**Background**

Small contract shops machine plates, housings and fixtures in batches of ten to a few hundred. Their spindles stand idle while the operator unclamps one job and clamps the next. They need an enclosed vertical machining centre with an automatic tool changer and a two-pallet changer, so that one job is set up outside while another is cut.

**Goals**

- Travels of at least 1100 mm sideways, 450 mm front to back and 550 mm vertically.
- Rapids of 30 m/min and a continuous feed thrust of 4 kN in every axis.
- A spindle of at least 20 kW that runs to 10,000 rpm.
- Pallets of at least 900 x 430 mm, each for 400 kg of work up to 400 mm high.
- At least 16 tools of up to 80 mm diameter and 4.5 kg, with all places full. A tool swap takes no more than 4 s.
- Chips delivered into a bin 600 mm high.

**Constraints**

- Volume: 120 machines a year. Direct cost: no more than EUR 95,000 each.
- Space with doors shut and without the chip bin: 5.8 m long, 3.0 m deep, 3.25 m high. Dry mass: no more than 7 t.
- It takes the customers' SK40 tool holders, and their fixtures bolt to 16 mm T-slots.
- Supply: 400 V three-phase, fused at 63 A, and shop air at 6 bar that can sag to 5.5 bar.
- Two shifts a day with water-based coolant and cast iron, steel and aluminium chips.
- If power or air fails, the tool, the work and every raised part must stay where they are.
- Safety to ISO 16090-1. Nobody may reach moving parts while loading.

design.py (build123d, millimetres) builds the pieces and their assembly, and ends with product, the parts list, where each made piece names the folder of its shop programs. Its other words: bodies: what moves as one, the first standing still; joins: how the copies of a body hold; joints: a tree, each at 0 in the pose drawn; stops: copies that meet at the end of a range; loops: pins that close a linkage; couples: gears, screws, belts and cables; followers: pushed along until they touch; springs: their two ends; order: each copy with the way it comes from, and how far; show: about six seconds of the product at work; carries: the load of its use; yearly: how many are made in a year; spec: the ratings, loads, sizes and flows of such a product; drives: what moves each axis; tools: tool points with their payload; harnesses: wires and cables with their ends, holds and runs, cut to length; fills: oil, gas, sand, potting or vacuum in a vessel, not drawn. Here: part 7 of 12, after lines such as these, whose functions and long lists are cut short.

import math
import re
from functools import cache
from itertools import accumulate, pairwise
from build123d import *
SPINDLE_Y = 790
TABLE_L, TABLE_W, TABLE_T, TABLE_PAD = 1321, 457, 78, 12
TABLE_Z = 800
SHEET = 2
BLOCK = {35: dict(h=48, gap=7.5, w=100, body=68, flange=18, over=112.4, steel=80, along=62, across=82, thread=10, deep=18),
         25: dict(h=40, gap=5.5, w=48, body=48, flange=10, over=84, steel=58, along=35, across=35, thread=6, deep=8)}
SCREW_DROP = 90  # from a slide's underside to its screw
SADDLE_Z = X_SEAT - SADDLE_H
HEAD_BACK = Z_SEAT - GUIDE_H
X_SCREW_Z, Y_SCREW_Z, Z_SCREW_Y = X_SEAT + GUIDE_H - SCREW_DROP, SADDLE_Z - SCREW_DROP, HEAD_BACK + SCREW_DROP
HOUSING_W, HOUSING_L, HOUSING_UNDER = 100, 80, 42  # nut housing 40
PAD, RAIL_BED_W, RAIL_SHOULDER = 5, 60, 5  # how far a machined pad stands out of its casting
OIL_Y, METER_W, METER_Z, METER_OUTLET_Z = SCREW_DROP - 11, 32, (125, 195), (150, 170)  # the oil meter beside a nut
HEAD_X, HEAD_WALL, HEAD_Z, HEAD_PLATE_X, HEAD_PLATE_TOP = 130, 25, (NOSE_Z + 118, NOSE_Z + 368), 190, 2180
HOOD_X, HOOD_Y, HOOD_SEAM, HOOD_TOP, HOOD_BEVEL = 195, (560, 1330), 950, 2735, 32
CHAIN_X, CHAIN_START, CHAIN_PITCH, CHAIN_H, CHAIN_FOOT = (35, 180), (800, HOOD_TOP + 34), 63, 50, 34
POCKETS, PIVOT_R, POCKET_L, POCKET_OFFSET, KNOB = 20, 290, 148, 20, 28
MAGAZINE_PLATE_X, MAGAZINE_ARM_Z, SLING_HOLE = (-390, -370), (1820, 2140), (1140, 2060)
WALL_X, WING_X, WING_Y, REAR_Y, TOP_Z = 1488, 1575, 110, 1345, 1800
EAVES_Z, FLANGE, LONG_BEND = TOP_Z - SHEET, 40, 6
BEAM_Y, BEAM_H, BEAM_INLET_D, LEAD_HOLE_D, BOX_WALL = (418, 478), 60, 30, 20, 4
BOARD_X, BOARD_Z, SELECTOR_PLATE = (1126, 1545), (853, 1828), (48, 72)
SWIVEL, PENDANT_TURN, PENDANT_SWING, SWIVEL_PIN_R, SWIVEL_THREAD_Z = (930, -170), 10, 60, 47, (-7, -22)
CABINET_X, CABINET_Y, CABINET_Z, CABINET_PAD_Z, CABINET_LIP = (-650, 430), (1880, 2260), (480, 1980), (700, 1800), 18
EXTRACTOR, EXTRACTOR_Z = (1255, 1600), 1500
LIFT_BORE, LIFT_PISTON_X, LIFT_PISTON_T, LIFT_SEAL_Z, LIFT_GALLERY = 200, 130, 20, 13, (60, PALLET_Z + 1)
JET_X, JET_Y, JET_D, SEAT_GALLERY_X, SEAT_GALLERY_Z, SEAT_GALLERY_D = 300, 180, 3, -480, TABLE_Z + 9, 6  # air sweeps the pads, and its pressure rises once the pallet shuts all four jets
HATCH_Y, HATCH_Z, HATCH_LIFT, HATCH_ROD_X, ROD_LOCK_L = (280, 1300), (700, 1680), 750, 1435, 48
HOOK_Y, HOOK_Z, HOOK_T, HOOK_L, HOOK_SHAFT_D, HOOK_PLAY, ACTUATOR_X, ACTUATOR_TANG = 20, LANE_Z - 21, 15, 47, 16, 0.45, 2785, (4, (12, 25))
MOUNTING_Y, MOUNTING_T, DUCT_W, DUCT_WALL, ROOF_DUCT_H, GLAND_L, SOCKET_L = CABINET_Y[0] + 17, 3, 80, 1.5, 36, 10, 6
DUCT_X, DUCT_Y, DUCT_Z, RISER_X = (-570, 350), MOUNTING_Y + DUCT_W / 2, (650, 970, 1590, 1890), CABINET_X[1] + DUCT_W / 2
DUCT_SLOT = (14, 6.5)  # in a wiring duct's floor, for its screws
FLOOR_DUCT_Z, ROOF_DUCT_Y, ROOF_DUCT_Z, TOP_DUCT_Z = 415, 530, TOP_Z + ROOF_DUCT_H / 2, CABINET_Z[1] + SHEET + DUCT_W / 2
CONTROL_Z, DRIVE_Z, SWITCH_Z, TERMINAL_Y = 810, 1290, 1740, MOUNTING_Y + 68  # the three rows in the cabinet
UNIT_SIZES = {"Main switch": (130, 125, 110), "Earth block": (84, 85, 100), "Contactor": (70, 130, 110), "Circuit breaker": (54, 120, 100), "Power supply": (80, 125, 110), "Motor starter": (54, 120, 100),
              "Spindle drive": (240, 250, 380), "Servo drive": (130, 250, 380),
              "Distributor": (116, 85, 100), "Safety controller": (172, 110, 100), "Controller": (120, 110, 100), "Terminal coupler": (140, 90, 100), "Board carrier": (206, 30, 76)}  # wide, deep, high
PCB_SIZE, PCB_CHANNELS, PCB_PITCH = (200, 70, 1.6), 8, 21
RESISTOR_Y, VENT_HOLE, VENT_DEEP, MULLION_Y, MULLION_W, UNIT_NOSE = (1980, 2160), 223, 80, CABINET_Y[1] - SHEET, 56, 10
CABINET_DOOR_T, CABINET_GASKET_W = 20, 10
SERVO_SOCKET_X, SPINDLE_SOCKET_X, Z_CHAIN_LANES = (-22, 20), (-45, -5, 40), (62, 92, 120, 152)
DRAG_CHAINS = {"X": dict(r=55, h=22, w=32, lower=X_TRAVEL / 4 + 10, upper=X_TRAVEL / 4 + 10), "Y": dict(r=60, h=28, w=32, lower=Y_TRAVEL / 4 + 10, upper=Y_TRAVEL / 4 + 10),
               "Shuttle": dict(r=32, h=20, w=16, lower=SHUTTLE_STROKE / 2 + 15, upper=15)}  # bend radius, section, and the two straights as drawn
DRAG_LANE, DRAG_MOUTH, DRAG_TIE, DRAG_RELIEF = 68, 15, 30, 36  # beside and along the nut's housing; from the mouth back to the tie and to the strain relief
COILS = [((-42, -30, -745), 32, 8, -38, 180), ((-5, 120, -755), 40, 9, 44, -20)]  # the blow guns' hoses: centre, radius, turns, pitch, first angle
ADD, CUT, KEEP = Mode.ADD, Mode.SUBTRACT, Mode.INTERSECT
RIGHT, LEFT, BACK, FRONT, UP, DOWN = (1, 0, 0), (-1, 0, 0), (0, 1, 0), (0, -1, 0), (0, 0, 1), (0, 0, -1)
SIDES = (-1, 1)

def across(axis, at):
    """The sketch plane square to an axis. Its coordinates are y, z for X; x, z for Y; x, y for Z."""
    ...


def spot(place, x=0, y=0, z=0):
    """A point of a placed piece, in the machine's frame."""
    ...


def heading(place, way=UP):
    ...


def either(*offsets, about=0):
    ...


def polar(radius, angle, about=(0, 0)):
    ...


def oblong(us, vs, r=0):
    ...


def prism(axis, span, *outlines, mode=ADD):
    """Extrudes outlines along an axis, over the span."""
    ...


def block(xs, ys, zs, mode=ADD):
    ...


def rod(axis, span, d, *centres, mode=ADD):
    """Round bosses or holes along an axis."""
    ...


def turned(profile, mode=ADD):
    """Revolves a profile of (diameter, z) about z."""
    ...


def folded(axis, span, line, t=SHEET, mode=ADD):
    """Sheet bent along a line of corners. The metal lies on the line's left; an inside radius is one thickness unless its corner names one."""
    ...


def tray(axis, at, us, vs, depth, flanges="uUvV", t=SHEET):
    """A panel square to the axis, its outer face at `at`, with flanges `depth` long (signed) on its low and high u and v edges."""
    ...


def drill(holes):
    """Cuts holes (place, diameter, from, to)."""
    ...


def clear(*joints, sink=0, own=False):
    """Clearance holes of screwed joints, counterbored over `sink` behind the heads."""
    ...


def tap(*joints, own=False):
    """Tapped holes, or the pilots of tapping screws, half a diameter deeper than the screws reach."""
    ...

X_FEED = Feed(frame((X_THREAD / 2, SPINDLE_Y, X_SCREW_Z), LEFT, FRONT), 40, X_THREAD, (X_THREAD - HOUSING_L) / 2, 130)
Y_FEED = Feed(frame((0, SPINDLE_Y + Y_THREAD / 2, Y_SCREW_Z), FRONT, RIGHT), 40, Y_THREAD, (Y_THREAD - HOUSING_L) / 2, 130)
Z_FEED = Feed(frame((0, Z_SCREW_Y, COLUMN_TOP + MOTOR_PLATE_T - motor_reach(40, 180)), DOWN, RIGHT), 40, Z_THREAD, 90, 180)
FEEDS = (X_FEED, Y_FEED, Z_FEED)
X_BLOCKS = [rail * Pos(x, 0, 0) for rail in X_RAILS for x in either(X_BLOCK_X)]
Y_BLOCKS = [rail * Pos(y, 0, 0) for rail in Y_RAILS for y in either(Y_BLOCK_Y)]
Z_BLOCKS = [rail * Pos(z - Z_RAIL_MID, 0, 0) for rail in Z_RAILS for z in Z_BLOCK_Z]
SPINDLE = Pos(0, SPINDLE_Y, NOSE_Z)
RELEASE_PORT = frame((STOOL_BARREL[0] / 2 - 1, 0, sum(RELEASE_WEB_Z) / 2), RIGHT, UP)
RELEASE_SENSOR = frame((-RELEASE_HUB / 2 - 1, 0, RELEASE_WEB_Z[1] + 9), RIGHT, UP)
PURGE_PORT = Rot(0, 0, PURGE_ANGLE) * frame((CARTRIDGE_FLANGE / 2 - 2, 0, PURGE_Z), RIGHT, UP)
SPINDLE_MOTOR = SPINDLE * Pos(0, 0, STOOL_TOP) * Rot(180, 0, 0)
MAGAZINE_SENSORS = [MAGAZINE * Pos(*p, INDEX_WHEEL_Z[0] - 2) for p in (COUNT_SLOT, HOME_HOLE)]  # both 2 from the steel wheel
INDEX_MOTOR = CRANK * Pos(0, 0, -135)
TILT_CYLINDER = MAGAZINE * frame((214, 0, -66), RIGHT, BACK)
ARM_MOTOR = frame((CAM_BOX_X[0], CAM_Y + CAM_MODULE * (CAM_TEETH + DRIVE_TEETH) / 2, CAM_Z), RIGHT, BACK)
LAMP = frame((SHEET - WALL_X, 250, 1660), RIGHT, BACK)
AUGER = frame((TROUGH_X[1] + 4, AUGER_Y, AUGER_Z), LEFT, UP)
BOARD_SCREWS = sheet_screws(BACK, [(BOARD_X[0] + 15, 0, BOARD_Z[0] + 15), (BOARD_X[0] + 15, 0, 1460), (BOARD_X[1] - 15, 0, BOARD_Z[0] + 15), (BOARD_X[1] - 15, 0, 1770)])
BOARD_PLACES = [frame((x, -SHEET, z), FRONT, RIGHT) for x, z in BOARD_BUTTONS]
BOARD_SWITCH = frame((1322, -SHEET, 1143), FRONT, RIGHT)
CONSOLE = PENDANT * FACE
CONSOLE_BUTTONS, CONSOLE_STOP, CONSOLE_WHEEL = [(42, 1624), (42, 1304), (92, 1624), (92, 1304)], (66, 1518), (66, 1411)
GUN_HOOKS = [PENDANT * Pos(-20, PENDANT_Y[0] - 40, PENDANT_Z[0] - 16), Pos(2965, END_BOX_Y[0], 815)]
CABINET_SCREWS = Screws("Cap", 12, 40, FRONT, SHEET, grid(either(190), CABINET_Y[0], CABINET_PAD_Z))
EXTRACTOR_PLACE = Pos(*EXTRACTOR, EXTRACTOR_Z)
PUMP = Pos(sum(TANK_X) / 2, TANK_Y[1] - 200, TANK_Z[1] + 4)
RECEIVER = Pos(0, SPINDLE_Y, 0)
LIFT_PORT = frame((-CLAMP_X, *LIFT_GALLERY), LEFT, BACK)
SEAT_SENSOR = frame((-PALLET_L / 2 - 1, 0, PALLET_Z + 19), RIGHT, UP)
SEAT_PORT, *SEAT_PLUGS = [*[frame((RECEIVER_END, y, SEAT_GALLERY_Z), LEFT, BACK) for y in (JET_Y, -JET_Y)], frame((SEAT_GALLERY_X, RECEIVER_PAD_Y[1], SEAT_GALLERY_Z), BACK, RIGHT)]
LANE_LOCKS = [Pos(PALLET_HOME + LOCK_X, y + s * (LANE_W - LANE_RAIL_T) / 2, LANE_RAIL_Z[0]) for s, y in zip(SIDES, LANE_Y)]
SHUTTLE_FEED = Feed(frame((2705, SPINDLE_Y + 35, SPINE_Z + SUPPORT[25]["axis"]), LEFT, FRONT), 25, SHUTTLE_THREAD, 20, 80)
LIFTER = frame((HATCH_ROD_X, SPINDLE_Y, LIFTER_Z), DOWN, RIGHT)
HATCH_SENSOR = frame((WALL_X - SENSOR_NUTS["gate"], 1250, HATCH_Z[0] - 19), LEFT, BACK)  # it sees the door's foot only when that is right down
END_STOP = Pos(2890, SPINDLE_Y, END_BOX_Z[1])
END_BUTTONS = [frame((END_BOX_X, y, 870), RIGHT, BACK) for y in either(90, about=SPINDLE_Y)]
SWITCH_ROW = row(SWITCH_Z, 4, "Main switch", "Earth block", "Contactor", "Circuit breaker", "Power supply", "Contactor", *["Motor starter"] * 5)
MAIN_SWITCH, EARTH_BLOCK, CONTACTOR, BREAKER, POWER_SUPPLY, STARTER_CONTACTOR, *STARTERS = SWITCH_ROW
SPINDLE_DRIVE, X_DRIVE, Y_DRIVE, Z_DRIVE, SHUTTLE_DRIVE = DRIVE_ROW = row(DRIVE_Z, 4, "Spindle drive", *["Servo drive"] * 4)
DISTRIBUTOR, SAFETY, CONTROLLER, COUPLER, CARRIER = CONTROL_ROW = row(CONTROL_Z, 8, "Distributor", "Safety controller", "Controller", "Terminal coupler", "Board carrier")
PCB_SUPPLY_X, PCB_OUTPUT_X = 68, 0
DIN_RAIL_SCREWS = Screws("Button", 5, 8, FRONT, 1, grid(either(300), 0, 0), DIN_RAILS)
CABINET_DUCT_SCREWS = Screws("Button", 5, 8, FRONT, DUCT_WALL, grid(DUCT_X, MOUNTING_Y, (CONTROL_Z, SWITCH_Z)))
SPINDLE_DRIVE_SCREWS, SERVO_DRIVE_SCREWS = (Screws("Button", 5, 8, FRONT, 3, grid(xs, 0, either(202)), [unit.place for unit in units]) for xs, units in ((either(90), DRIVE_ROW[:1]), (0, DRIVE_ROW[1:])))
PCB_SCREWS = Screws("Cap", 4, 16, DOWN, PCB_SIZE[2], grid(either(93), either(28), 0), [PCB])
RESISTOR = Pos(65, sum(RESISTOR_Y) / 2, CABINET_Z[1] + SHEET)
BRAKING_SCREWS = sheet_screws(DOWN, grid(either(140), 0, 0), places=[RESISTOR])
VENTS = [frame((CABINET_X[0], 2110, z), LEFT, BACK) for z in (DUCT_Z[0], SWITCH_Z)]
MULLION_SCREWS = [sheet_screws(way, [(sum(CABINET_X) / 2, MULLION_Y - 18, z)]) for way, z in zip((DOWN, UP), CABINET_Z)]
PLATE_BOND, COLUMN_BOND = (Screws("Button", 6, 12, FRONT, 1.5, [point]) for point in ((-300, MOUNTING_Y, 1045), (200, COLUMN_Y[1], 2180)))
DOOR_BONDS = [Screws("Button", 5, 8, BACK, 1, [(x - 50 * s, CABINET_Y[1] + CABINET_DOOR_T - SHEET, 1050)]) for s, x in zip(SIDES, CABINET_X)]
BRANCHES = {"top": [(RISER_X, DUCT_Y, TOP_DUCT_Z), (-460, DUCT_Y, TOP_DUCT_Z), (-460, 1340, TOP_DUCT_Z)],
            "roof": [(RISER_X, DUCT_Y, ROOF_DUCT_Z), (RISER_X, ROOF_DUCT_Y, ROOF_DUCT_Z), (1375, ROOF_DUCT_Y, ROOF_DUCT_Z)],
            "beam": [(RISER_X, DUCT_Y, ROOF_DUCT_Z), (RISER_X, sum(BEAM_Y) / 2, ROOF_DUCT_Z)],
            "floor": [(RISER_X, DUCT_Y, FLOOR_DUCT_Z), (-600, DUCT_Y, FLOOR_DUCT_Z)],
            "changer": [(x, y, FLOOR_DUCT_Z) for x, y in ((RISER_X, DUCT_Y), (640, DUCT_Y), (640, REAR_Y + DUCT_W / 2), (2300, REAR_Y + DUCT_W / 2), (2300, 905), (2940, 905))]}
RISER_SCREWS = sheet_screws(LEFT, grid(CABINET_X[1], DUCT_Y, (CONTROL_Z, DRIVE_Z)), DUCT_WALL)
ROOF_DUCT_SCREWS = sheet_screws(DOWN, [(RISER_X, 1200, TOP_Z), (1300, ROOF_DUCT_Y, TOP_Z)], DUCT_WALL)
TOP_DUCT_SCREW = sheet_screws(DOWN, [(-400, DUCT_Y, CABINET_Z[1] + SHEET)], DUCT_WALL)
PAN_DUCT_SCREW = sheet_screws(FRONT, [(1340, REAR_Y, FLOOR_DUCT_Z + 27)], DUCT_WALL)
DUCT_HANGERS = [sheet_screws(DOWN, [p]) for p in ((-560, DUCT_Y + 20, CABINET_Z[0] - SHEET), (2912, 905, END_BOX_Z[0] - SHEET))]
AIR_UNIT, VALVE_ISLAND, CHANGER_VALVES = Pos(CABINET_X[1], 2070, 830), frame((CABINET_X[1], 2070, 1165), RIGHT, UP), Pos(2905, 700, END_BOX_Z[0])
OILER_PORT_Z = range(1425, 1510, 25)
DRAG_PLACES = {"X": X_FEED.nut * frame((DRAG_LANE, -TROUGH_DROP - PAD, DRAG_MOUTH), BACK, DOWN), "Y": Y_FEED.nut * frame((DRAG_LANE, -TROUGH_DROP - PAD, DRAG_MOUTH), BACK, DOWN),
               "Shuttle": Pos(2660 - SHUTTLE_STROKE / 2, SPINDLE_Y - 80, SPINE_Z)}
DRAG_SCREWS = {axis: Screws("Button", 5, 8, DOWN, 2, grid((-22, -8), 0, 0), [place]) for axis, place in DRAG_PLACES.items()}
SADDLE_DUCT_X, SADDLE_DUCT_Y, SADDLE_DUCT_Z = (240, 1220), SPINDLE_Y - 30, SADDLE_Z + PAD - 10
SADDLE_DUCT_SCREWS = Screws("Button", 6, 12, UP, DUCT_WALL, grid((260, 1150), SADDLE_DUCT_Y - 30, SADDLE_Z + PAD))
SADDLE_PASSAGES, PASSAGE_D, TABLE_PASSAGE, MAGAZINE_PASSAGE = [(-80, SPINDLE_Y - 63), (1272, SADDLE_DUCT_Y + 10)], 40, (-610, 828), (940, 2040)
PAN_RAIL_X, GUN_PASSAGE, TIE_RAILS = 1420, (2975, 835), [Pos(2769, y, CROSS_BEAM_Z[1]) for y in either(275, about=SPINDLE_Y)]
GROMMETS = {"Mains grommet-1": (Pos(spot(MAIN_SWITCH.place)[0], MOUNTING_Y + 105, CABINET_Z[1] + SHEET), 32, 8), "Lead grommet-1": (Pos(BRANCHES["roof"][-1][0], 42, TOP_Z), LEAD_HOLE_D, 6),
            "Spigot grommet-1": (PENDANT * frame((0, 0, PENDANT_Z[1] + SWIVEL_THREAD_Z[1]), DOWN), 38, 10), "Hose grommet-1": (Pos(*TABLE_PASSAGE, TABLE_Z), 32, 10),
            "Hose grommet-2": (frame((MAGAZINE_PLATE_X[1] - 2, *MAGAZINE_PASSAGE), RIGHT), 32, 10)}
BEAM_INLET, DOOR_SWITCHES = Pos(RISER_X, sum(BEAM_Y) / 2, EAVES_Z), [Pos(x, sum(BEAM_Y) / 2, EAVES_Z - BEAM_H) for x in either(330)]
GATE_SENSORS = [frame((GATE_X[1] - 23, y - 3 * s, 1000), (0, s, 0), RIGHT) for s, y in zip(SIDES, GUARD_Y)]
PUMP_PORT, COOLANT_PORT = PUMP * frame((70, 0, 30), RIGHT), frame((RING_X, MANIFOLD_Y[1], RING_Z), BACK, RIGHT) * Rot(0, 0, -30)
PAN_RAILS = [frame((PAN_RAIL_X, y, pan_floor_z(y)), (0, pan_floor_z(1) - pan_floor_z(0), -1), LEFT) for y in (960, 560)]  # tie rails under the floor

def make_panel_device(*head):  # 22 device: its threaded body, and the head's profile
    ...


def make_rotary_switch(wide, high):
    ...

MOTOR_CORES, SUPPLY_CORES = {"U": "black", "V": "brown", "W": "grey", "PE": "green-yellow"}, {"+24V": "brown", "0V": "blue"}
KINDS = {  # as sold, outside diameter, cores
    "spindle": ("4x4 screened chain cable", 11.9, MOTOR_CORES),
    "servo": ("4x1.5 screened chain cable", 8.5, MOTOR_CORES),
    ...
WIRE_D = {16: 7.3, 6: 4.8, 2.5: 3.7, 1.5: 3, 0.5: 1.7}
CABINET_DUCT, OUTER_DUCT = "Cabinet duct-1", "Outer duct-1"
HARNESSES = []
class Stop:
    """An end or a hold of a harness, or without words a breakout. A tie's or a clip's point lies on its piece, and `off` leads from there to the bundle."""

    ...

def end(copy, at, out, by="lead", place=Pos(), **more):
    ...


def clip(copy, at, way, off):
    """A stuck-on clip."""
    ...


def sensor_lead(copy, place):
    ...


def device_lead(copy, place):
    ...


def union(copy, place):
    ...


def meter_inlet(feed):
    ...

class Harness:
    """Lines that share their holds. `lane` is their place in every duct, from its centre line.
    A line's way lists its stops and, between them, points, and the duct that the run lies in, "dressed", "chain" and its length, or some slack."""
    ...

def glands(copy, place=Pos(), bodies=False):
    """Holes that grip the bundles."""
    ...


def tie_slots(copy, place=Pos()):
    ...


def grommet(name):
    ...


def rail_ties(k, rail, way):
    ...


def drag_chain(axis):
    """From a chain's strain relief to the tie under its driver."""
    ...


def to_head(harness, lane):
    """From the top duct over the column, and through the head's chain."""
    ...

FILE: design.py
def link(name, size, nets, amps, source, load):
    """Single wires between two (unit, side) in the cabinet, or (reference, x, side) of the board: through the duct, or straight across where they are near."""
    harness = Harness(name, (0, 10 * (len(HARNESSES) % 5 - 2), 10 * (len(HARNESSES) % 3 - 1)), after="Interface board-1")
    (a, out), (b, back) = (harness.terminal(*at, len(nets), math.ceil(2 * WIRE_D[size])) if len(at) == 2 else harness.socket(*at) for at in (source, load))
    p, q = out[-1], back[-1]
    upright = min(DUCT_X, key=lambda x: abs(p[0] + q[0] - 2 * x))
    corners = [(upright, p[1], p[2]), (upright, q[1], q[2])] if p[2] != q[2] else []
    near = not corners and abs(p[0] - q[0]) < 200
    if near and (source[-1] != load[-1] or a.way.Y):
        out, back = ([stop.point + stop.way * 50] for stop in (a, b))
    harness.wires(size, nets, a, "dressed" if near else CABINET_DUCT, *out, *corners, *back[::-1], b, amps=amps)


def wire_cabinet():
    phases = lambda stage: [f"{stage}L{k}" for k in (1, 2, 3)]
    inlet, supply = grommet("Mains grommet-1"), list(SUPPLY_CORES)
    Harness("Mains").wires(16, [*phases(""), "PE"], Stop(inlet.point + (0, 0, 100), DOWN, by="open"), "dressed", inlet, "dressed",
                           end(MAIN_SWITCH.copy, (inlet.point.X, inlet.point.Y, SWITCH_Z + MAIN_SWITCH.size[2] / 2), UP, "ferrule", row=RIGHT, pitch=20), amps=45)
    link("Earth", 16, ["PE"], 0, (MAIN_SWITCH, DOWN), (EARTH_BLOCK, DOWN))
    link("Drive earth", 16, ["PE"], 0, (EARTH_BLOCK, DOWN), (SPINDLE_DRIVE, UP))
    link("Contactor feed", 16, phases(1), 41, (MAIN_SWITCH, DOWN), (CONTACTOR, UP))
    link("Drive feed", 16, phases(2), 41, (CONTACTOR, DOWN), (SPINDLE_DRIVE, UP))
    link("Breaker feed", 6, phases(1), 6, (MAIN_SWITCH, DOWN), (BREAKER, UP))
    link("Supply feed", 1.5, phases(3), 1, (BREAKER, DOWN), (POWER_SUPPLY, UP))
    link("Supply earth", 1.5, ["PE"], 0, (EARTH_BLOCK, UP), (POWER_SUPPLY, UP))
    link("Control supply", 2.5, supply, 14, (POWER_SUPPLY, DOWN), (DISTRIBUTOR, UP))
    link("Starter contactor feed", 1.5, phases(3), 5, (BREAKER, DOWN), (STARTER_CONTACTOR, DOWN))
    for k, (before, starter) in enumerate(pairwise([STARTER_CONTACTOR, *STARTERS]), 1):
        link(f"Starter {k} feed", 1.5, phases(4), 5, (before, UP), (starter, UP))
        link(f"Starter {k} earth", 1.5, ["PE"], 0, (EARTH_BLOCK, UP), (starter, UP))
        link(f"Starter {k} coils", 0.5, [f"K{k}_FWD", f"K{k}_REV", "0V"], 0.1, (COUPLER, UP), (starter, DOWN))
    for unit in (SPINDLE_DRIVE, SAFETY, CONTROLLER, COUPLER):
        link(f"{unit.copy[:-2]} supply", 1.5, supply, 3, (DISTRIBUTOR, UP), (unit, UP))
    link("Board supply", 0.5, supply, 0.3, (DISTRIBUTOR, UP), ("J9", PCB_SUPPLY_X, UP))
    link("Board outputs", 0.5, [*[f"Q{k + 1}" for k in range(PCB_CHANNELS)], "COM"], 0.01, ("J10", PCB_OUTPUT_X, UP), (CONTROLLER, UP))
    link("Contactor coil", 0.5, ["K0_ON", "0V", "K0_21", "K0_22"], 0.4, (SAFETY, UP), (CONTACTOR, UP))
    link("Starter contactor coil", 0.5, ["K6_ON", "0V", "K6_21", "K6_22"], 0.4, (SAFETY, UP), (STARTER_CONTACTOR, DOWN))
    link("Torque off", 0.5, ["STO1", "STO2"], 0.2, (SAFETY, UP), (SPINDLE_DRIVE, DOWN))
    for k, (before, unit) in enumerate(pairwise(DRIVE_ROW), 1):
        link(f"DC link {k}", 6, ["DC+", "DC-", "PE"], 22, (before, UP), (unit, UP))
        link(f"Drive control {k}", 0.5, [*supply, "STO1", "STO2"], 2, (before, UP), (unit, UP))
    bus = [SAFETY, CONTROLLER, COUPLER, *DRIVE_ROW[::-1]]
    for k, pair in enumerate(pairwise(bus), 1):
        a, b = (end(unit.copy, (0, unit.size[1], z), BACK, "RJ45", unit.place, row=RIGHT) for unit, z in zip(pair, either(11)[::-1]))
        y = max(a.point.Y, b.point.Y) + 65
        held = [clip(b.copy, spot(pair[1].place, 0, pair[1].size[1], -180), UP, BACK)] * (pair[0].z != pair[1].z)
        Harness(f"Bus {k}").cable("network", "", a, (a.point.X, min(y, a.point.Y + 90), a.point.Z), *held, (b.point.X, y, b.point.Z), b)
    braking, (x, y, z) = Harness("Braking resistor", (0, 20, 0)), spot(RESISTOR)
    stop, (*knee, point) = braking.terminal(SPINDLE_DRIVE, UP, 3, 8)
    braking.wires(2.5, ["RB+", "RB-", "PE"], stop, CABINET_DUCT, *knee, point, *[(u, point[1], v) for u, v in ((DUCT_X[1], point[2]), (DUCT_X[1], DUCT_Z[-1]), (x, DUCT_Z[-1]))], (x, y, DUCT_Z[-1]),
                  end("Braking resistor-1", (x, y, z), DOWN), amps=8)
    for k, (unit, place) in enumerate(zip((DISTRIBUTOR, POWER_SUPPLY), VENTS), 1):
        fan, (_, y, z) = Harness(f"Cabinet fan {k}"), spot(place)
        stop, (*knee, point) = fan.terminal(unit, DOWN, 2, 6)
        way = dict.fromkeys([*knee, point, (-540, *point[1:]), (-540, point[1], z), (-540, y, z)])
        fan.wires(1.5, supply, stop, "dressed" if z == point[2] else CABINET_DUCT, *way, end(f"Filter fan-{k}", (0, 0, -VENT_DEEP), DOWN, place=place), amps=2.3)


def wire_bonds():
    """From the earth block to the mounting plate with its cabinet, to the castings, and to both doors."""
    lug = lambda bond, out: Stop(spot(bond.all[0]), out, on=bond.names[0], by=f"ring M{bond.d}", row=heading(bond.all[0], DOWN))
    round_by = lambda x, point, z: [(x, point[1], point[2]), (x, point[1], z)]
    plate, column = Harness("Cabinet earth", (0, -20, 20), after="Interface board-1"), Harness("Frame earth", (-20, -28, 28))
    stop, points = plate.terminal(EARTH_BLOCK, DOWN, 1, 15)
    plate.wires(16, ["PE"], stop, CABINET_DUCT, *points, *round_by(DUCT_X[0], points[-1], DUCT_Z[1]), (spot(PLATE_BOND.all[0])[0], points[-1][1], DUCT_Z[1]), lug(PLATE_BOND, DOWN))
    x, y, z = spot(COLUMN_BOND.all[0])
    column.wires(16, ["PE"], *column.source(EARTH_BLOCK, 1, 15), *column.duct("top", UP, x - column.lane.X), "dressed", (x, DUCT_Y + column.lane.Y, z - 90), (x - 70, y + 6, z - 30), lug(COLUMN_BOND, LEFT))
    for k, (s, bond) in enumerate(zip(SIDES, DOOR_BONDS)):
        door, wall = Harness(f"Door earth {k + 1}", (0, 28, -20)), CABINET_X[k] - s * SHEET
        stop, points = door.terminal(EARTH_BLOCK, UP, 1, 8)
        door.wires(2.5, ["PE"], stop, CABINET_DUCT, *points, *round_by(DUCT_X[k], points[-1], 1420), (DUCT_X[k], 2000, 1420), clip("Cabinet-1", (wall, 2100, 1420), BACK, (-s, 0, 0)),
                   (wall - 6 * s, 2220, 1420), clip("Cabinet-1", (wall, 2220, 1350), DOWN, (-s, 0, 0)), (wall - 70 * s, 2235, 1220), 30, lug(bond, UP))


def wire_head():
    box = [end("Spindle motor case-1", (x, -190 - SOCKET_L, -260), FRONT, by, SPINDLE_MOTOR, fitted_in_place=True) for x, by in zip(SPINDLE_SOCKET_X, ("M23 6", "M23 6", "M17 8"))]
    fan, below = end("Spindle motor case-1", (SPINDLE_SOCKET_X[2], -190 - SOCKET_L, -305), FRONT, "M12 4", SPINDLE_MOTOR, fitted_in_place=True), HOOD_TOP - 75
    loop = lambda lane, stop, y: [(Z_CHAIN_LANES[lane], CHAIN_START[0], below), (stop.point.X, y, below - 60), (stop.point.X, y, stop.point.Z), stop]
    power, signals, air, coolant = Harness("Spindle power", (26, -20, -24)), Harness("Head signals", (8, 4, -20)), Harness("Head air and oil", (-8, -8, -6)), Harness("Coolant", (20, 20, -28))
    for stop in box[:2]:
        power.cable("spindle", "SPINDLE", *power.source(SPINDLE_DRIVE, 4, 9), *to_head(power, 0), *loop(0, stop, 1130), amps=18)
    signals.cable("encoder", "SPINDLE", *signals.source(SPINDLE_DRIVE, 9, by="D-sub 9"), *to_head(signals, 1), *loop(1, box[2], 1095))
    signals.cable("load", "", *signals.source(DISTRIBUTOR, 2), *to_head(signals, 1), *loop(1, fan, 1065), amps=1.5)
    signals.sensor(4, *to_head(signals, 1), (92, 800, below), (100, 945, 2620), (100, 945, 2100), (-160, 930, 2040), (-160, SPINDLE_Y, 2007), sensor_lead("Release sensor-1", SPINDLE * RELEASE_SENSOR))
    on_cover = lambda y, z: clip(f"Head cover {'front' if y < HOOD_SEAM else 'right'}-1", (HOOD_X - SHEET, y, z), DOWN, LEFT)
    down = [*to_head(air, 2), (120, 800, below + 20), (186, 830, 2600), on_cover(830, 2520), on_cover(830, 2320)]
    air.cable("air 8", "", *air.valve(9), *down, (186, 830, 2200), (184, SPINDLE_Y, 1988), union("Release fitting-1", SPINDLE * RELEASE_PORT))
    air.cable("air 6", "", *air.valve(8), *down, (186, 830, 2200), (135, 930, 1950), clip("Head-1", (HEAD_X, 930, 1800), DOWN, RIGHT), (133, 930, 1740), (160, 930, 1612), (60, 945, 1615), (-36, 938, 1647), union("Air fitting-1", SPINDLE * PURGE_PORT))
    air.cable("oil", "", *air.oil(2), *down, (186, 830, 2230), (170, 1000, 2230), (140, 1150, 2215), clip("Head-1", (117, 1300, HEAD_PLATE_TOP), BACK, UP), (90, 1370, 2200),
              *[clip("Head-1", (66, HEAD_BACK - PAD, z), DOWN, BACK) for z in (2120, 1940, 1760)], (66, 1362, 1700), (0, 1373, 1700), meter_inlet(Z_FEED))
    way = coolant.duct("floor", LEFT)[::-1]
    coolant.cable("coolant", "", end("Coolant pump-1", (0, 0, SOCKET_L), UP, "fitting", PUMP_PORT), spot(PUMP_PORT, z=110), way[0].point - (90, 0, 0), way[0], OUTER_DUCT, *way[1:], *to_head(coolant, 3),
                  (152, 800, below), (185, 1028, 2500), on_cover(1028, 2300), on_cover(1028, 1900), (184, 1028, 1675), end("Coolant elbow-1", (30, 0, 26.5), RIGHT, "fitting", COOLANT_PORT))


def wire_axes():
    z, y, saddle = Harness("Z motor", (28, 22, -26)), Harness("Y motor", (12, 28, 18)), Harness("Saddle and table", (10, 8, 18))
    z_home, y_home = Harness("Z home", (22, 22, -28)), Harness("Y home", (-8, -24, -10))
    z.servo("Z", Z_DRIVE, Z_FEED, 180, 11, z.duct("top", UP, -30), [[(x, DUCT_Y, 2300), (x, 1650, 2650), (x, Z_SCREW_Y, 2650)] for x in SERVO_SOCKET_X])
    z_home.sensor(3, *z_home.duct("top", UP, -80), (-58, DUCT_Y, 2260), (-30, 1700, 2260), (0, 1690, spot(Z_FEED.sensor)[2]), sensor_lead("Home sensor-3", Z_FEED.sensor))
    y.servo("Y", Y_DRIVE, Y_FEED, 130, 8, y.duct("floor", FRONT, 0), [[(12, 1830, 433), (x, 1720, Y_SCREW_Z)] for x in SERVO_SOCKET_X])
    y_home.sensor(2, *y_home.duct("floor", DOWN, 100), (92, 1913, 60), (0, spot(Y_FEED.sensor)[1], 60), sensor_lead("Home sensor-2", Y_FEED.sensor))
    to_saddle = [*saddle.duct("floor", FRONT, -64), (-54, 1800, 435), (-54, 1660, 493), (-54, 1370, 496), (-56, 1300, 494), (-74, 1200, 468), (-70, 1080, 341), (-60, 1000, 341), (-60, 690, 341), (DRAG_LANE, 690, 341), *drag_chain("Y")]
    under_saddle = lambda x, y, way: clip("Saddle-1", (x, y, SADDLE_Z + PAD), way, DOWN)
    ahead = [(DRAG_LANE, 760, 467), (DRAG_LANE, 715, 500), under_saddle(DRAG_LANE, 690, FRONT)]
    along = [*ahead, (DRAG_LANE, 625, 500), (168, 625, 500), -10, under_saddle(168, 690, BACK), (168, SADDLE_DUCT_Y, 500), -12, under_saddle(226, SADDLE_DUCT_Y, RIGHT), "Saddle duct-1"]
    saddle.servo("X", X_DRIVE, X_FEED, 130, 8, [*to_saddle, *along], [[(1284, SADDLE_DUCT_Y, SADDLE_DUCT_Z), (1284, SPINDLE_Y - x, X_SCREW_Z)] for x in SERVO_SOCKET_X])
    saddle.sensor(1, *to_saddle, *along, (560, SADDLE_DUCT_Y, SADDLE_DUCT_Z), (620, SADDLE_DUCT_Y, 460), (*spot(X_FEED.sensor)[:2], 460), sensor_lead("Home sensor-1", X_FEED.sensor))
    saddle.cable("oil", "", *saddle.oil(1), *to_saddle, *ahead, (DRAG_LANE, 600, 495), (0, 600, 491), meter_inlet(Y_FEED))
    lane = SPINDLE_Y - DRAG_LANE
    to_table = [*to_saddle, (DRAG_LANE, 755, 467), (DRAG_LANE, lane, 495), clip("Saddle-1", (20, lane, SADDLE_Z), LEFT, DOWN), (-20, lane, 495), (-88, lane, 480), (-88, lane, 546),
                *drag_chain("X"), (-45, lane, 663), (-105, lane, 717), clip("Table-1", (-140, lane, TABLE_Z - TABLE_T), LEFT, DOWN)]
    saddle.cable("oil", "", *saddle.oil(0), *to_table, (-200, lane, 712), (-200, SPINDLE_Y, 699), meter_inlet(X_FEED))
    on_top = [*to_table, (-195, lane, 712), (-205, 815, 725), (-270, 818, 733), (-450, 818, 733), (*TABLE_PASSAGE, 730), grommet("Hose grommet-1")]
    saddle.cable("air 6", "", *saddle.valve(1), *on_top, (*TABLE_PASSAGE, LIFT_GALLERY[1]), (-560, 850, LIFT_GALLERY[1]), 4, union("Air fitting-2", RECEIVER * LIFT_PORT))
    saddle.cable("air 6", "", *saddle.valve(2), *on_top, (*TABLE_PASSAGE, 850), (-630, 890, 850), (-630, SPINDLE_Y + JET_Y, SEAT_GALLERY_Z), union("Air fitting-3", RECEIVER * SEAT_PORT))
    saddle.sensor(8, *on_top, (*TABLE_PASSAGE, 835), (-635, SPINDLE_Y, spot(SEAT_SENSOR)[2]), sensor_lead("Home sensor-6", RECEIVER * SEAT_SENSOR))


def oil_tubes():
    """From each slide's oil meter to its nut, and to the side port in the inner end cap of each block."""
    for n, (axis, feed, blocks, slide, pad) in enumerate(zip("XYZ", FEEDS, (X_BLOCKS, Y_BLOCKS, Z_BLOCKS), ("Table-1", "Saddle-1", "Head-1"), (TABLE_PAD, PAD, PAD)), 1):
        port, meter = lambda copy, x, z, way: end(copy, (x, OIL_Y, z), way, "fitting", feed.nut), f"Oil meter-{n}"
        bend, held = lambda x, z: spot(feed.nut, x, OIL_Y, z), lambda x, z, way: clip(slide, spot(feed.nut, x, SCREW_DROP + pad, z), heading(feed.nut, way), heading(feed.nut, FRONT))
        Harness(f"{axis} nut oil").cable("oil", "", port(meter, 0, METER_Z[0], DOWN), port(f"Nut housing-{n}", 0, HOUSING_L, UP))
        for k, place in enumerate(blocks):
            x, _, z = spot(feed.nut.inverse() * place)
            side, outlet, cap = math.copysign(1, x), METER_OUTLET_Z[1 - k % 2], z + SIDES[k % 2] * (BLOCK[35]["over"] + BLOCK[35]["steel"]) / 4
            way = [bend(45 * side, outlet), bend(68 * side, cap)] if cap > 0 else [bend(60 * side, outlet), held(72 * side, cap + 100, UP), bend(72 * side, cap)]
            if feed is Y_FEED:
                way[-1:] = [bend(130 * side, cap) if cap > 0 else way[-1], held(200 * side, cap, RIGHT)]
            Harness(f"{axis} block oil {k + 1}").cable("oil", "", port(meter, side * METER_W / 2, outlet, (side, 0, 0)), *way, port(f"Feed block-{4 * n + k - 3}", x - side * BLOCK[35]["body"] / 2, cap, (-side, 0, 0)))


def over_frame(harness):
    """From the top duct to a clip on the arm of the magazine's frame."""
    x = harness.lane.X
    return [*harness.duct("top", FRONT), (x - 455, 1240 + x, 2060), (x - 420, 1225 + x, 2170), (-345 - x, 1200 + x, 2160), clip("Magazine frame-1", (-345 - x, 1140, MAGAZINE_ARM_Z[1]), FRONT, UP)]


def wire_magazine():
    arm, h, tilt = Harness("Arm motor", (-26, -20, 20)), Harness("Tool changer", (-10, 12, 26)), Harness("Pocket tilt", (12, 28, 5))
    on_plate = lambda y, z: clip("Magazine frame-1", (spot(GROMMETS["Hose grommet-2"][0])[0], y, z), FRONT, RIGHT)
    arm.motor(0, "ARM", 1.5, *arm.duct("top", FRONT), (-492, 1200, 2035), (-540, 1170, 1960), end("Arm motor case-1", (0, 68 + SOCKET_L, -170), BACK, place=ARM_MOTOR))
    encoder = Harness("Arm encoder", (-26, -20, 8))
    encoder.cable("field bus", "CAN3", *encoder.source(CONTROLLER, 4), *encoder.duct("top", FRONT), (-500, 1215, 2028), (-620, 1170, 2010),
                  end("Arm motor case-1", (0, 68 + SOCKET_L, -250), BACK, "M12 4", ARM_MOTOR, fitted_in_place=True), amps=0.1)
    h.motor(1, "INDEX", 0.8, *over_frame(h), (-335, 1060, 2150), 8, on_plate(990, 2100), (-306, 900, 2062), (-306, 780, 2072), end("Index motor case-1", (-88, SOCKET_L - 97, -39), BACK, place=INDEX_MOTOR))
    for k, lead in enumerate((Harness("Pocket count", (6, 0, 32)), Harness("Magazine home", (20, 0, -15)))):
        _, y, z = spot(MAGAZINE_SENSORS[k])
        lead.sensor(5 + k, *over_frame(lead), (-320, 1085, 2146), (-320, 1085, z), 15, on_plate(y + 130, z), (-335, y + 45, z), (-335, y, z), sensor_lead(f"Home sensor-{k + 4}", MAGAZINE_SENSORS[k]))
    behind = [*tilt.duct("top", FRONT), (-450, *SLING_HOLE), (-320, *SLING_HOLE), (-320, *MAGAZINE_PASSAGE), grommet("Hose grommet-2"), (-414, *MAGAZINE_PASSAGE)]
    for kind, source, (r, z), y in (("air 6", tilt.valve(6), (23.5, -ROD_LOCK_L - 7.5), 890), ("air 6", tilt.valve(7), (23.5, -ROD_LOCK_L - 2 * KNOB - 36.5), 870),
                                    ("reeds", tilt.source(COUPLER, 3), (18.5, -ROD_LOCK_L - 50), 880)):
        port = end("Tilt cylinder-1", (-r, 0, z), LEFT, "lead" if kind == "reeds" else "fitting", TILT_CYLINDER)
        tilt.cable(kind, "TILT", *source, *behind, (port.point.X, y, port.point.Z), port)


def wire_enclosure():
    light, y = Harness("Work lamp", (0, 7, 8)), sum(BEAM_Y) / 2
    in_beam = lambda harness: [*harness.duct("beam", DOWN), (RISER_X + harness.lane.X, y + harness.lane.Y, 1762)]
    for k, (place, lane) in enumerate(zip(DOOR_SWITCHES, ((7, -4, 6), (-7, -4, -2))), 1):
        door = Harness(f"Door switch {k}", lane)
        door.cable("locked guard", f"DOOR{k}", *door.source(SAFETY, 6), *in_beam(door), spot(place, z=32), end(f"Door switch-{k}", (0, 0, 0), UP, place=place), amps=0.4)
    lamp = end("Work lamp-1", (80, 10, 22), RIGHT, place=LAMP)
    light.cable("load", "", *light.source(COUPLER, 2), *in_beam(light), (300, y + 16, 1748), (-1300, y - 16, 1748), (lamp.point.X, y - 10, 1752), (lamp.point.X, y - 30, lamp.point.Z), lamp, amps=0.9)
    board, x = Harness("Button board", (14, 15, 0)), BRANCHES["roof"][-1][0]
    behind = [*board.duct("roof", FRONT, x - 14), (x, 300, 1810), (x, 140, 1840), (x, 42, 1850), grommet("Lead grommet-1"),
              "Button channel-1", (x, 42, 1770), (x, 20, 1725), Stop((x, 20, 1400), DOWN), "Button channel-1"]
    for k, (copy, place) in enumerate(zip(("Green button-3", "Green button-4", "Red button-3", "Black button-1", "Black button-2", "Red button-4", "Selector switch-1"), [*BOARD_PLACES, BOARD_SWITCH]), 1):
        board.cable("contact", f"B{k}", *board.source(COUPLER, 2), *behind, (x, 20, spot(place)[2] + 32), spot(place, 0, 32, -22), end(copy, (0, 11, -22), BACK, place=place))
    lifter = Harness("Transfer door", (-12, -27, 0))
    for kind, source, (r, z), rise in (("air 4", lifter.valve(3), (23.5, -ROD_LOCK_L / 2), 1410), ("air 6", lifter.valve(4), (23.5, -ROD_LOCK_L - 14), 1400),
                                       ("air 6", lifter.valve(5), (23.5, -ROD_LOCK_L - HATCH_LIFT - 80), 1380), ("reeds", lifter.source(COUPLER, 3), (18.5, -ROD_LOCK_L - 80), 1390)):
        port = end("Door cylinder-1", (0, r, z), BACK, "lead" if kind == "reeds" else "fitting", LIFTER)
        lifter.cable(kind, "HATCH", *source, *lifter.duct("roof", BACK), clip("Roof right-1", (x + lifter.lane.X, 645, TOP_Z), BACK, UP), (rise - 20, 700, 1815), (rise + 20, 725, port.point.Z), port)

    pendant, at = Harness("Pendant", (-12, -14, 0)), lambda *p: spot(CONSOLE, *p)
    inside = [*pendant.duct("roof", FRONT, SWIVEL[0] + 12), (SWIVEL[0], 250, 1820), (SWIVEL[0], 0, 1870), (*SWIVEL, 1880), grommet("Spigot grommet-1"), at(135, 1690, -95)]
    back = lambda copy, u, v, deep, by: [at(u, v, -100), end(copy, (u, v, -deep), DOWN, by, CONSOLE, row=heading(CONSOLE, RIGHT))]
    pendant.cable("load", "", *pendant.source(DISTRIBUTOR, 2), *inside, *back("Screen-1", 200, 1560, 40, "pluggable 3.81 2"), amps=1)
    pendant.cable("network", "", *pendant.source(CONTROLLER, 8, by="RJ45"), *inside, *back("Screen-1", 260, 1560, 40, "RJ45"))
    pendant.cable("stop", "STOP1", *pendant.source(SAFETY, 4), *inside, at(*CONSOLE_STOP, -90), device_lead("Emergency stop-1", CONSOLE * Pos(*CONSOLE_STOP)))
    Harness("Keyboard").cable("usb", "", *back("Screen-1", 400, 1540, 40, "USB-A")[::-1], *back("Keyboard-1", 400, 1450, 20, "USB-B"))
    for k, (copy, p) in enumerate(zip(("Green button-1", "Green button-2", "Red button-1", "Red button-2", "Handwheel-1"), [*CONSOLE_BUTTONS, CONSOLE_WHEEL])):
        kind, u, v = "handwheel" if p is CONSOLE_WHEEL else "contact", 165 + 12 * k, (p[1] + 4 * 1390) / 5
        Harness(f"Console {k + 1}").cable(kind, f"P{k + 1}", device_lead(copy, CONSOLE * Pos(*p)), at(*p, -65), at(u, v, -65), back("Keyboard-1", u, v, 20, f"pluggable 3.81 {len(KINDS[kind][2])}")[1])


def wire_auxiliaries():
    oiler, air, valves = Harness("Oiler", (-4, -22, 20)), Harness("Air unit", (-4, -30, 20)), Harness("Valve island", (-4, -22, 30))
    pump, auger, mist = Harness("Pump", (-4, 28, 18)), Harness("Auger and blow gun", (-12, 8, -20)), Harness("Mist extractor", (10, -8, 0))
    pump.motor(2, "PUMP", 0.8, *pump.duct("floor", LEFT), (-760, 1960, 430), spot(PUMP, 150, 0, 120), end("Coolant pump-1", (55 + SOCKET_L, 0, 120), RIGHT, place=PUMP))
    oiler.cable("watched load", "OIL", *oiler.source(COUPLER, 4), *oiler.oil(3, "lead")[::-1], amps=1.1)
    air.cable("watched load", "AIR", *air.source(SAFETY, 4), *air.air(0, "lead")[::-1], amps=0.2)
    valves.cable("field bus", "CAN1", *valves.source(CONTROLLER, 4), *valves.valve(0, "M12 4")[::-1], amps=0.5)
    mist.motor(3, "MIST", 1.4, *mist.duct("roof", RIGHT, y=EXTRACTOR[1] + 8), (800, EXTRACTOR[1], ROOF_DUCT_Z - 40), end("Mist extractor-1", (-170 - SOCKET_L, 0, 300), LEFT, place=EXTRACTOR_PLACE))
    under = [*auger.duct("changer", FRONT, PAN_RAIL_X + 4), *rail_ties(3, PAN_RAILS[0], -1), *rail_ties(4, PAN_RAILS[1], -1)]
    auger.motor(4, "AUGER", 0.7, *under, (1412, 360, 312), (1300, 320, 300), end("Auger motor case-1", (0, 60 + SOCKET_L, -166), BACK, place=AUGER))
    auger.cable("air 8", "", *auger.air(1), *under, (1412, 380, 300), (1350, 300, 30), *[spot(GUN_HOOKS[0], x, y, -1064) for x, y in ((60, 150), (40, -110), (-74, -110))], 60, coil_end("Pendant air hose-1", 0))
    Harness("Valve air").cable("air 8", "", end("Air unit-1", (40, 0, 30 + SOCKET_L), UP, "fitting", AIR_UNIT), 2, end("Valve island-1", (-70 - SOCKET_L, 0, 40), LEFT, "fitting", VALVE_ISLAND))

def coil_end(copy, k):
    centre, radius, turns, pitch, start = COILS[k]
    return end(copy, (*polar(radius, start, centre), centre[2] + turns * pitch), Vector(*polar(1, start + 90), pitch / (8 * radius)).normalized(), "fitting", GUN_HOOKS[k])


def wire_changer():
    motor, h = Harness("Shuttle motor", (24, 4, -2)), Harness("Pallet changer", (4, -20, -20))
    motor.servo("Shuttle", SHUTTLE_DRIVE, SHUTTLE_FEED, 80, 2, motor.duct("changer", UP), [[(2964, 909, 498), (x, 825, 540), slack] for x, slack in ((2905, -8), (2936, -15))])
    inside = [*h.duct("changer", UP), Stop((2944, 885, 515), UP), (2944, 885, 560)]

    def port(k, side, by="fitting", rise=45):
        stop = end("Changer valves-1", (20 * (k - 3), 15 * side, 75 + SOCKET_L), UP, by, CHANGER_VALVES)
        return [stop, stop.free + (0, 0, rise)]

    h.cable("air 8", "", *h.air(2), *inside, *port(4, 1, rise=65)[::-1])
    h.cable("field bus", "CAN2", *h.source(CONTROLLER, 4), *inside, (2945, 800, 625), *port(5, 1, "M12 4")[::-1], amps=0.5)
    h.cable("stop", "STOP2", *h.source(SAFETY, 4), *inside, (2920, 905, 700), spot(END_STOP, z=-110), device_lead("Emergency stop-2", END_STOP))
    for k, (s, rail) in enumerate(zip(SIDES, TIE_RAILS), 1):
        near, far = rail_ties(k, rail, s)
        at = lambda x, y, z: (x, SPINDLE_Y + s * y, z)
        opening, across = [at(2850, 116, 664), at(2777, 116, 662), near], [at(2860, 110, 600)] * (s > 0)
        h.cable("guard", f"GATE{k}", *h.source(SAFETY, 4), *inside, at(2935, 116, 664), *opening, far, at(2776, 480, 662), at(2741, 535, 760), at(2741, 535, 1000), sensor_lead(f"Gate sensor-{k}", GATE_SENSORS[k - 1]))
        for kind, by, n, z in (("air 4", "fitting", 0, -60), ("contact", "lead", 1, -30)):
            h.cable(kind, f"LOCK{k}", *port(n, s, by), *across, *opening, far, at(2776, 450, 665), at(2600, 450, 700), spot(LANE_LOCKS[k - 1], 100, 0, z), end(f"Lane lock body-{k}", (13.5, 0, z), RIGHT, by, LANE_LOCKS[k - 1]))
        Harness(f"End button {k}").cable("contact", f"E{k}", *port(6, s, "lead"), (2960, 700 + 30 * s, 780), spot(END_BUTTONS[k - 1], z=-70), device_lead(f"Black button-{k + 2}", END_BUTTONS[k - 1]))
        if s < 0:
            to_shuttle = [*opening, (2778, 560, 670), (2760, 520, 715), (2600, 560, 690), (2140, 620, 663), (2140, 710, 663), *drag_chain("Shuttle"), (2585, 710, 735), (2585, 725, 785)]
        for n, x in ((2, ACTUATOR_X + 12), (3, ACTUATOR_X + 28)):
            h.cable("air 4", "", *port(n, s), *to_shuttle, (x - 10, 740, 775), at(x, HOOK_Y, 775), end(f"Hook actuator case-{k}", at(x, HOOK_Y, HOOK_Z - 17), DOWN, "fitting"))
    hatch = Harness("Hatch switch", (0, -12, 24))
    hatch.cable("guard", "HATCH", *hatch.source(SAFETY, 4), *hatch.duct("changer", UP, 1600), (1600, 1361, 540), spot(HATCH_SENSOR, z=-125), sensor_lead("Gate sensor-3", HATCH_SENSOR))
    Harness("Changer blow gun").cable("air 6", "", *port(5, -1), (2985, 760, 600), (*GUN_PASSAGE, 560), (*GUN_PASSAGE, 435), (3012, 796, 450), coil_end("Changer air hose-1", 1))


for wire in (wire_cabinet, wire_bonds, wire_head, wire_axes, oil_tubes, wire_magazine, wire_enclosure, wire_auxiliaries, wire_changer):
    wire()


# ---------------------------------------------------------------- inside the cabinet


def make_mounting_plate():
    with BuildPart() as plate:
        tray("Y", MOUNTING_Y, (DUCT_X[0] - 42, DUCT_X[1] + 42), (DUCT_Z[0] - 50, DUCT_Z[-1] + 50), CABINET_Y[0] + SHEET - MOUNTING_Y, "uU", MOUNTING_T)
        drill([(place, 32, -20, 0) for place in CABINET_SCREWS.all])
        tap(DIN_RAIL_SCREWS, CABINET_DUCT_SCREWS, SPINDLE_DRIVE_SCREWS, SERVO_DRIVE_SCREWS, PLATE_BOND)
    return plate.part


def make_cabinet_duct():  # its fingers are broken out along the rows
    def ladder(half):
        return [*[oblong(either(half, about=x), (DUCT_Z[0] - half, DUCT_Z[-1] + half)) for x in DUCT_X], *[oblong(DUCT_X, either(half, about=z)) for z in DUCT_Z]]

    room, front = DUCT_W / 2 - DUCT_WALL, MOUNTING_Y + DUCT_W
    with BuildPart() as duct:
        prism("Y", (MOUNTING_Y, front), *ladder(DUCT_W / 2))
        prism("Y", (MOUNTING_Y + DUCT_WALL, front), *ladder(room), *[oblong((0, RISER_X), either(room, about=z)) for z in DUCT_Z[:3]], mode=CUT)
        for units, zs in zip((CONTROL_ROW, DRIVE_ROW, SWITCH_ROW), pairwise(DUCT_Z)):
            prism("Y", (MOUNTING_Y + DUCT_WALL, front - 3), oblong((DUCT_X[0] + 50, spot(units[-1].place, units[-1].size[0] / 2)[0] + 10), zs), mode=CUT)
        prism("X", (DUCT_X[1] + room, CABINET_X[1] - SHEET), *[oblong((MOUNTING_Y, front), either(DUCT_W / 2, about=z)) for z in DUCT_Z[:3]])  # the entry frames
        prism("X", (DUCT_X[1] + room, CABINET_X[1] - 12), *[oblong((MOUNTING_Y + DUCT_WALL, front), either(room, about=z)) for z in DUCT_Z[:3]], mode=CUT)
        glands(CABINET_DUCT)
        with BuildSketch(across("Y", MOUNTING_Y)), Locations(*[spot(place)[::2] for place in CABINET_DUCT_SCREWS.all]):
            SlotOverall(*DUCT_SLOT, rotation=90)
        extrude(amount=DUCT_WALL, dir=BACK, mode=CUT)
    return duct.part


@cache
def make_din_rail():  # DIN rail 35 x 7.5
    with BuildPart() as rail:
        folded("X", either(410), [(6.5, 17.5), (6.5, 13.5, 0.8), (0, 13.5, 0.8), (0, -13.5, 0.8), (6.5, -13.5, 0.8), (6.5, -17.5)], 1)
        clear(DIN_RAIL_SCREWS, own=True)
    return rail.part


@cache
def make_rail_unit(name):  # its foot grips DIN rail 35 x 7.5
    wide, deep, high = UNIT_SIZES[name]
    half = [(7.5, 17.5), (6.5, 17.5), (6.5, 17), (4, 18), (4, high / 2), (deep - UNIT_NOSE, high / 2), (deep - UNIT_NOSE, 22.5), (deep, 22.5, 2)]
    with BuildPart() as unit:
        prism("X", either(wide / 2), half + [(y, -z, *r) for y, z, *r in half[::-1]])
    return unit.part


def make_main_switch():
    with BuildPart() as switch:
        add(make_rail_unit("Main switch"))
        block(either(4), (MAIN_SWITCH.size[1], CABINET_Y[1] - 3 - MOUNTING_Y), either(4))  # the shaft to the handle in the door
    return switch.part


def make_isolator():
    with BuildPart() as handle:
        add(make_rotary_switch(66, 66))
        block(either(4.5), either(4.5), (-30, -20), CUT)
    return handle.part


def make_board_carrier():
    _, deep, _ = CARRIER.size
    holes = [CARRIER.place.inverse() * hole for hole in PCB_SCREWS.all]
    with BuildPart() as carrier:
        add(make_rail_unit("Board carrier"))
        block(either(PCB_SIZE[0]), (deep - UNIT_NOSE, deep), either(30), CUT)
        rod("Y", (deep - UNIT_NOSE, deep), 10, *[spot(hole)[::2] for hole in holes], *[(x, -16) for x in either(PCB_PITCH)])
        drill([(hole, PCB_SCREWS.d, 0, PCB_SCREWS.deep) for hole in holes])
    return carrier.part


def make_interface_board():  # eight isolated inputs for the proximity switches
    with BuildPart() as board:
        prism("Z", (0, PCB_SIZE[2]), oblong(either(PCB_SIZE[0] / 2), either(PCB_SIZE[1] / 2)))
        clear(PCB_SCREWS, own=True)
    return board.part


@cache
def make_drive_unit(name, joint):
    wide, deep, high = UNIT_SIZES[name]
    with BuildPart() as unit:
        block(either(wide / 2), (0, joint.grip), either(high / 2 + 22))
        prism("Z", either(high / 2), [(-wide / 2, 0), (wide / 2, 0), (wide / 2, deep, 6), (-wide / 2, deep, 6)])
        prism("Y", (deep - 3, deep), *[oblong(either(wide / 2 - 15), (z, z + 6)) for z in range(-170, -90, 14)], oblong(either(25), (130, 160)), mode=CUT)
        clear(joint, own=True)
    return unit.part


def make_braking_resistor():
    with BuildPart() as resistor:
        block(either(150), either(50), (0, SHEET))
        block(either(125), either(50), (0, 20))
        prism("X", either(125), *[oblong(either(6, about=y), (20, 200)) for y in either(14, 42)])
        clear(BRAKING_SCREWS, own=True)
    return resistor.part


@cache
def make_filter_fan():  # the lower one blows in and the upper one out; a barb on two sides lies behind the sheet
    half = VENT_HOLE / 2
    with BuildPart() as fan:
        prism("Z", (0, 6), oblong(either(half + 12), either(half + 12), 5))
        prism("Z", (-VENT_DEEP, 0), oblong(either(half), either(half), 3))
        prism("Y", either(10), *[[(s * half, -SHEET), (s * (half + 0.5), -SHEET), (s * half, -SHEET - 3)] for s in SIDES])
        prism("Z", (1, 6), *[oblong(either(half - 5), either(4, about=y)) for y in range(-102, 103, 12)], mode=CUT)
    return fan.part


@cache
def make_grommet(name):
    place, hole, deep = GROMMETS[name]
    with BuildPart() as grommet:
        turned([(0, -deep), (hole - 1, -deep), (hole + 0.1, 1 - deep), (hole + 0.1, 0), (hole + 6, 0), (hole + 5, 3), (0, 3)])
        glands(name, place)
    return grommet.part


def make_mullion():
    (low, high), y = CABINET_Z, MULLION_Y + SHEET
    with BuildPart() as post:
        folded("X", either(MULLION_W / 2 - 0.3, about=sum(CABINET_X) / 2), [(y - 32, low), (y, low), (y, high), (y - 32, high)])
        clear(*MULLION_SCREWS)
    return post.part


@cache
def make_lock_barrel():
    with BuildPart() as barrel:
        add(make_panel_device((28, 5)))
        rod("Z", (-30, 5), 14.1, mode=CUT)
    return barrel.part


@cache
def make_lock_tongue():  # it shuts behind the mullion
    with BuildPart() as tongue:
        rod("Z", (-33, 0), 14)
        block(either(4), either(4), (0, 9))
        prism("Z", (-33, -30.05), oblong((-10, 42), either(10), 8))
        prism("Z", (-33, -CABINET_DOOR_T - SHEET - 0.05), oblong((24, 42), either(10), 8))
    return tongue.part


# ---------------------------------------------------------------- ducts, chains, valves and interlocks


def make_outer_duct():  # lengths, tees, bends and lids as one piece
    legs = [((RISER_X, DUCT_Y, FLOOR_DUCT_Z), BRANCHES["top"][0]), *[leg for points in BRANCHES.values() for leg in pairwise(points)]]
    fixings, room = (RISER_SCREWS, ROOF_DUCT_SCREWS, TOP_DUCT_SCREW, PAN_DUCT_SCREW), DUCT_W / 2 - DUCT_WALL
    with BuildPart() as duct:
        for wall, mode in ((0, ADD), (DUCT_WALL, CUT)):
            for a, b in legs:
                sizes = (DUCT_W, DUCT_W, ROOF_DUCT_H if a[2] == ROOF_DUCT_Z else DUCT_W)
                block(*[(min(u, v) - size / 2 + wall, max(u, v) + size / 2 - wall) for u, v, size in zip(a, b, sizes)], mode)
        prism("X", (CABINET_X[1], RISER_X), *[oblong(either(room, about=DUCT_Y), either(room, about=z)) for z in DUCT_Z[:3]], mode=CUT)
        for y, z, high in ((MOUNTING_Y, sum(OILER_PORT_Z) / len(OILER_PORT_Z), 100), (CABINET_Y[1], spot(VALVE_ISLAND)[2], 150), (CABINET_Y[1], spot(AIR_UNIT)[2], 80)):
            block(either(room, about=RISER_X), (y, DUCT_Y), either(high / 2, about=z), CUT)
        for x, y, z in (spot(hanger.all[0]) for hanger in DUCT_HANGERS):
            rod("Z", (FLOOR_DUCT_Z + room, z), 16, (x, y))
        glands(OUTER_DUCT, bodies=True)
        drill([(place, 14, -DUCT_W, -DUCT_WALL) for joint in fixings for place in joint.all])
        clear(*fixings)
        tap(*DUCT_HANGERS)
    return duct.part


def make_saddle_duct():
    (front, rear), top, t = either(18, about=SADDLE_DUCT_Y), SADDLE_Z + PAD, DUCT_WALL
    with BuildPart() as duct:
        folded("X", SADDLE_DUCT_X, [(front - 22, top - t), (front, top - t), (front, top - 22), (rear, top - 22), (rear, top)], t)
        prism("Z", (top - 22, top - 10), oblong((530, 630), either(8, about=SADDLE_DUCT_Y), 6), mode=CUT)  # the home sensor's lead
        clear(SADDLE_DUCT_SCREWS)
    return duct.part


def make_button_channel():  # it covers the backs of the board's buttons
    with BuildPart() as channel:
        folded("Z", (BOARD_Z[0], EAVES_Z - 13), [(1290, SHEET), (1290, FLANGE - 1), (1510, FLANGE - 1), (1510, SHEET), (BOARD_X[1], SHEET)])
        prism("Y", (FLANGE - 5, WING_Y), oblong(either(30, about=BRANCHES["roof"][-1][0]), (EAVES_Z - 90, TOP_Z), 8), mode=CUT)
        tap(BOARD_SCREWS)
    return channel.part


@cache
def make_tie_rail():
    with BuildPart() as rail:
        prism("X", either(SHEET / 2), [(-125, 0), (125, 0), (125, 45, 8), (-125, 45, 8)])
        tie_slots("Tie rail-1", TIE_RAILS[0])
    return rail.part


def make_drag_chain(axis):  # its links as one piece
    r, h, w, lower, upper = DRAG_CHAINS[axis].values()

    def strands(skin):
        near, far, top = h - skin, lower + r + skin - h / 2, 2 * r + h
        return [(0, skin), (far + near - skin, skin, r + h / 2 - skin), (far + near - skin, top - skin, r + h / 2 - skin), (lower - upper, top - skin),
                (lower - upper, top - near), (far, top - near, far - lower), (far, near, far - lower), (0, near)]

    with BuildPart() as chain:
        prism("Y", either(w / 2), strands(0))
        prism("Y", either(w / 2 - 2.5), strands(2.5), *[oblong((x, x + 16), (0, 2 * r + h)) for x in range(10, int(lower) - 30, 30)], mode=CUT)
        block((0, lower + r + h), either(w / 2 - 3), (2 * r + 2.5, 2 * r + h), CUT)  # the lines are pressed in from above
        block((-DRAG_RELIEF - 4, 0), either(w / 2), (0, DRAG_SCREWS[axis].grip))
        block(either(4, about=-DRAG_RELIEF), either(w / 2), (0, h))
        glands(f"{axis} drag chain-1", DRAG_PLACES[axis])
        clear(DRAG_SCREWS[axis], own=True)
    return chain.part
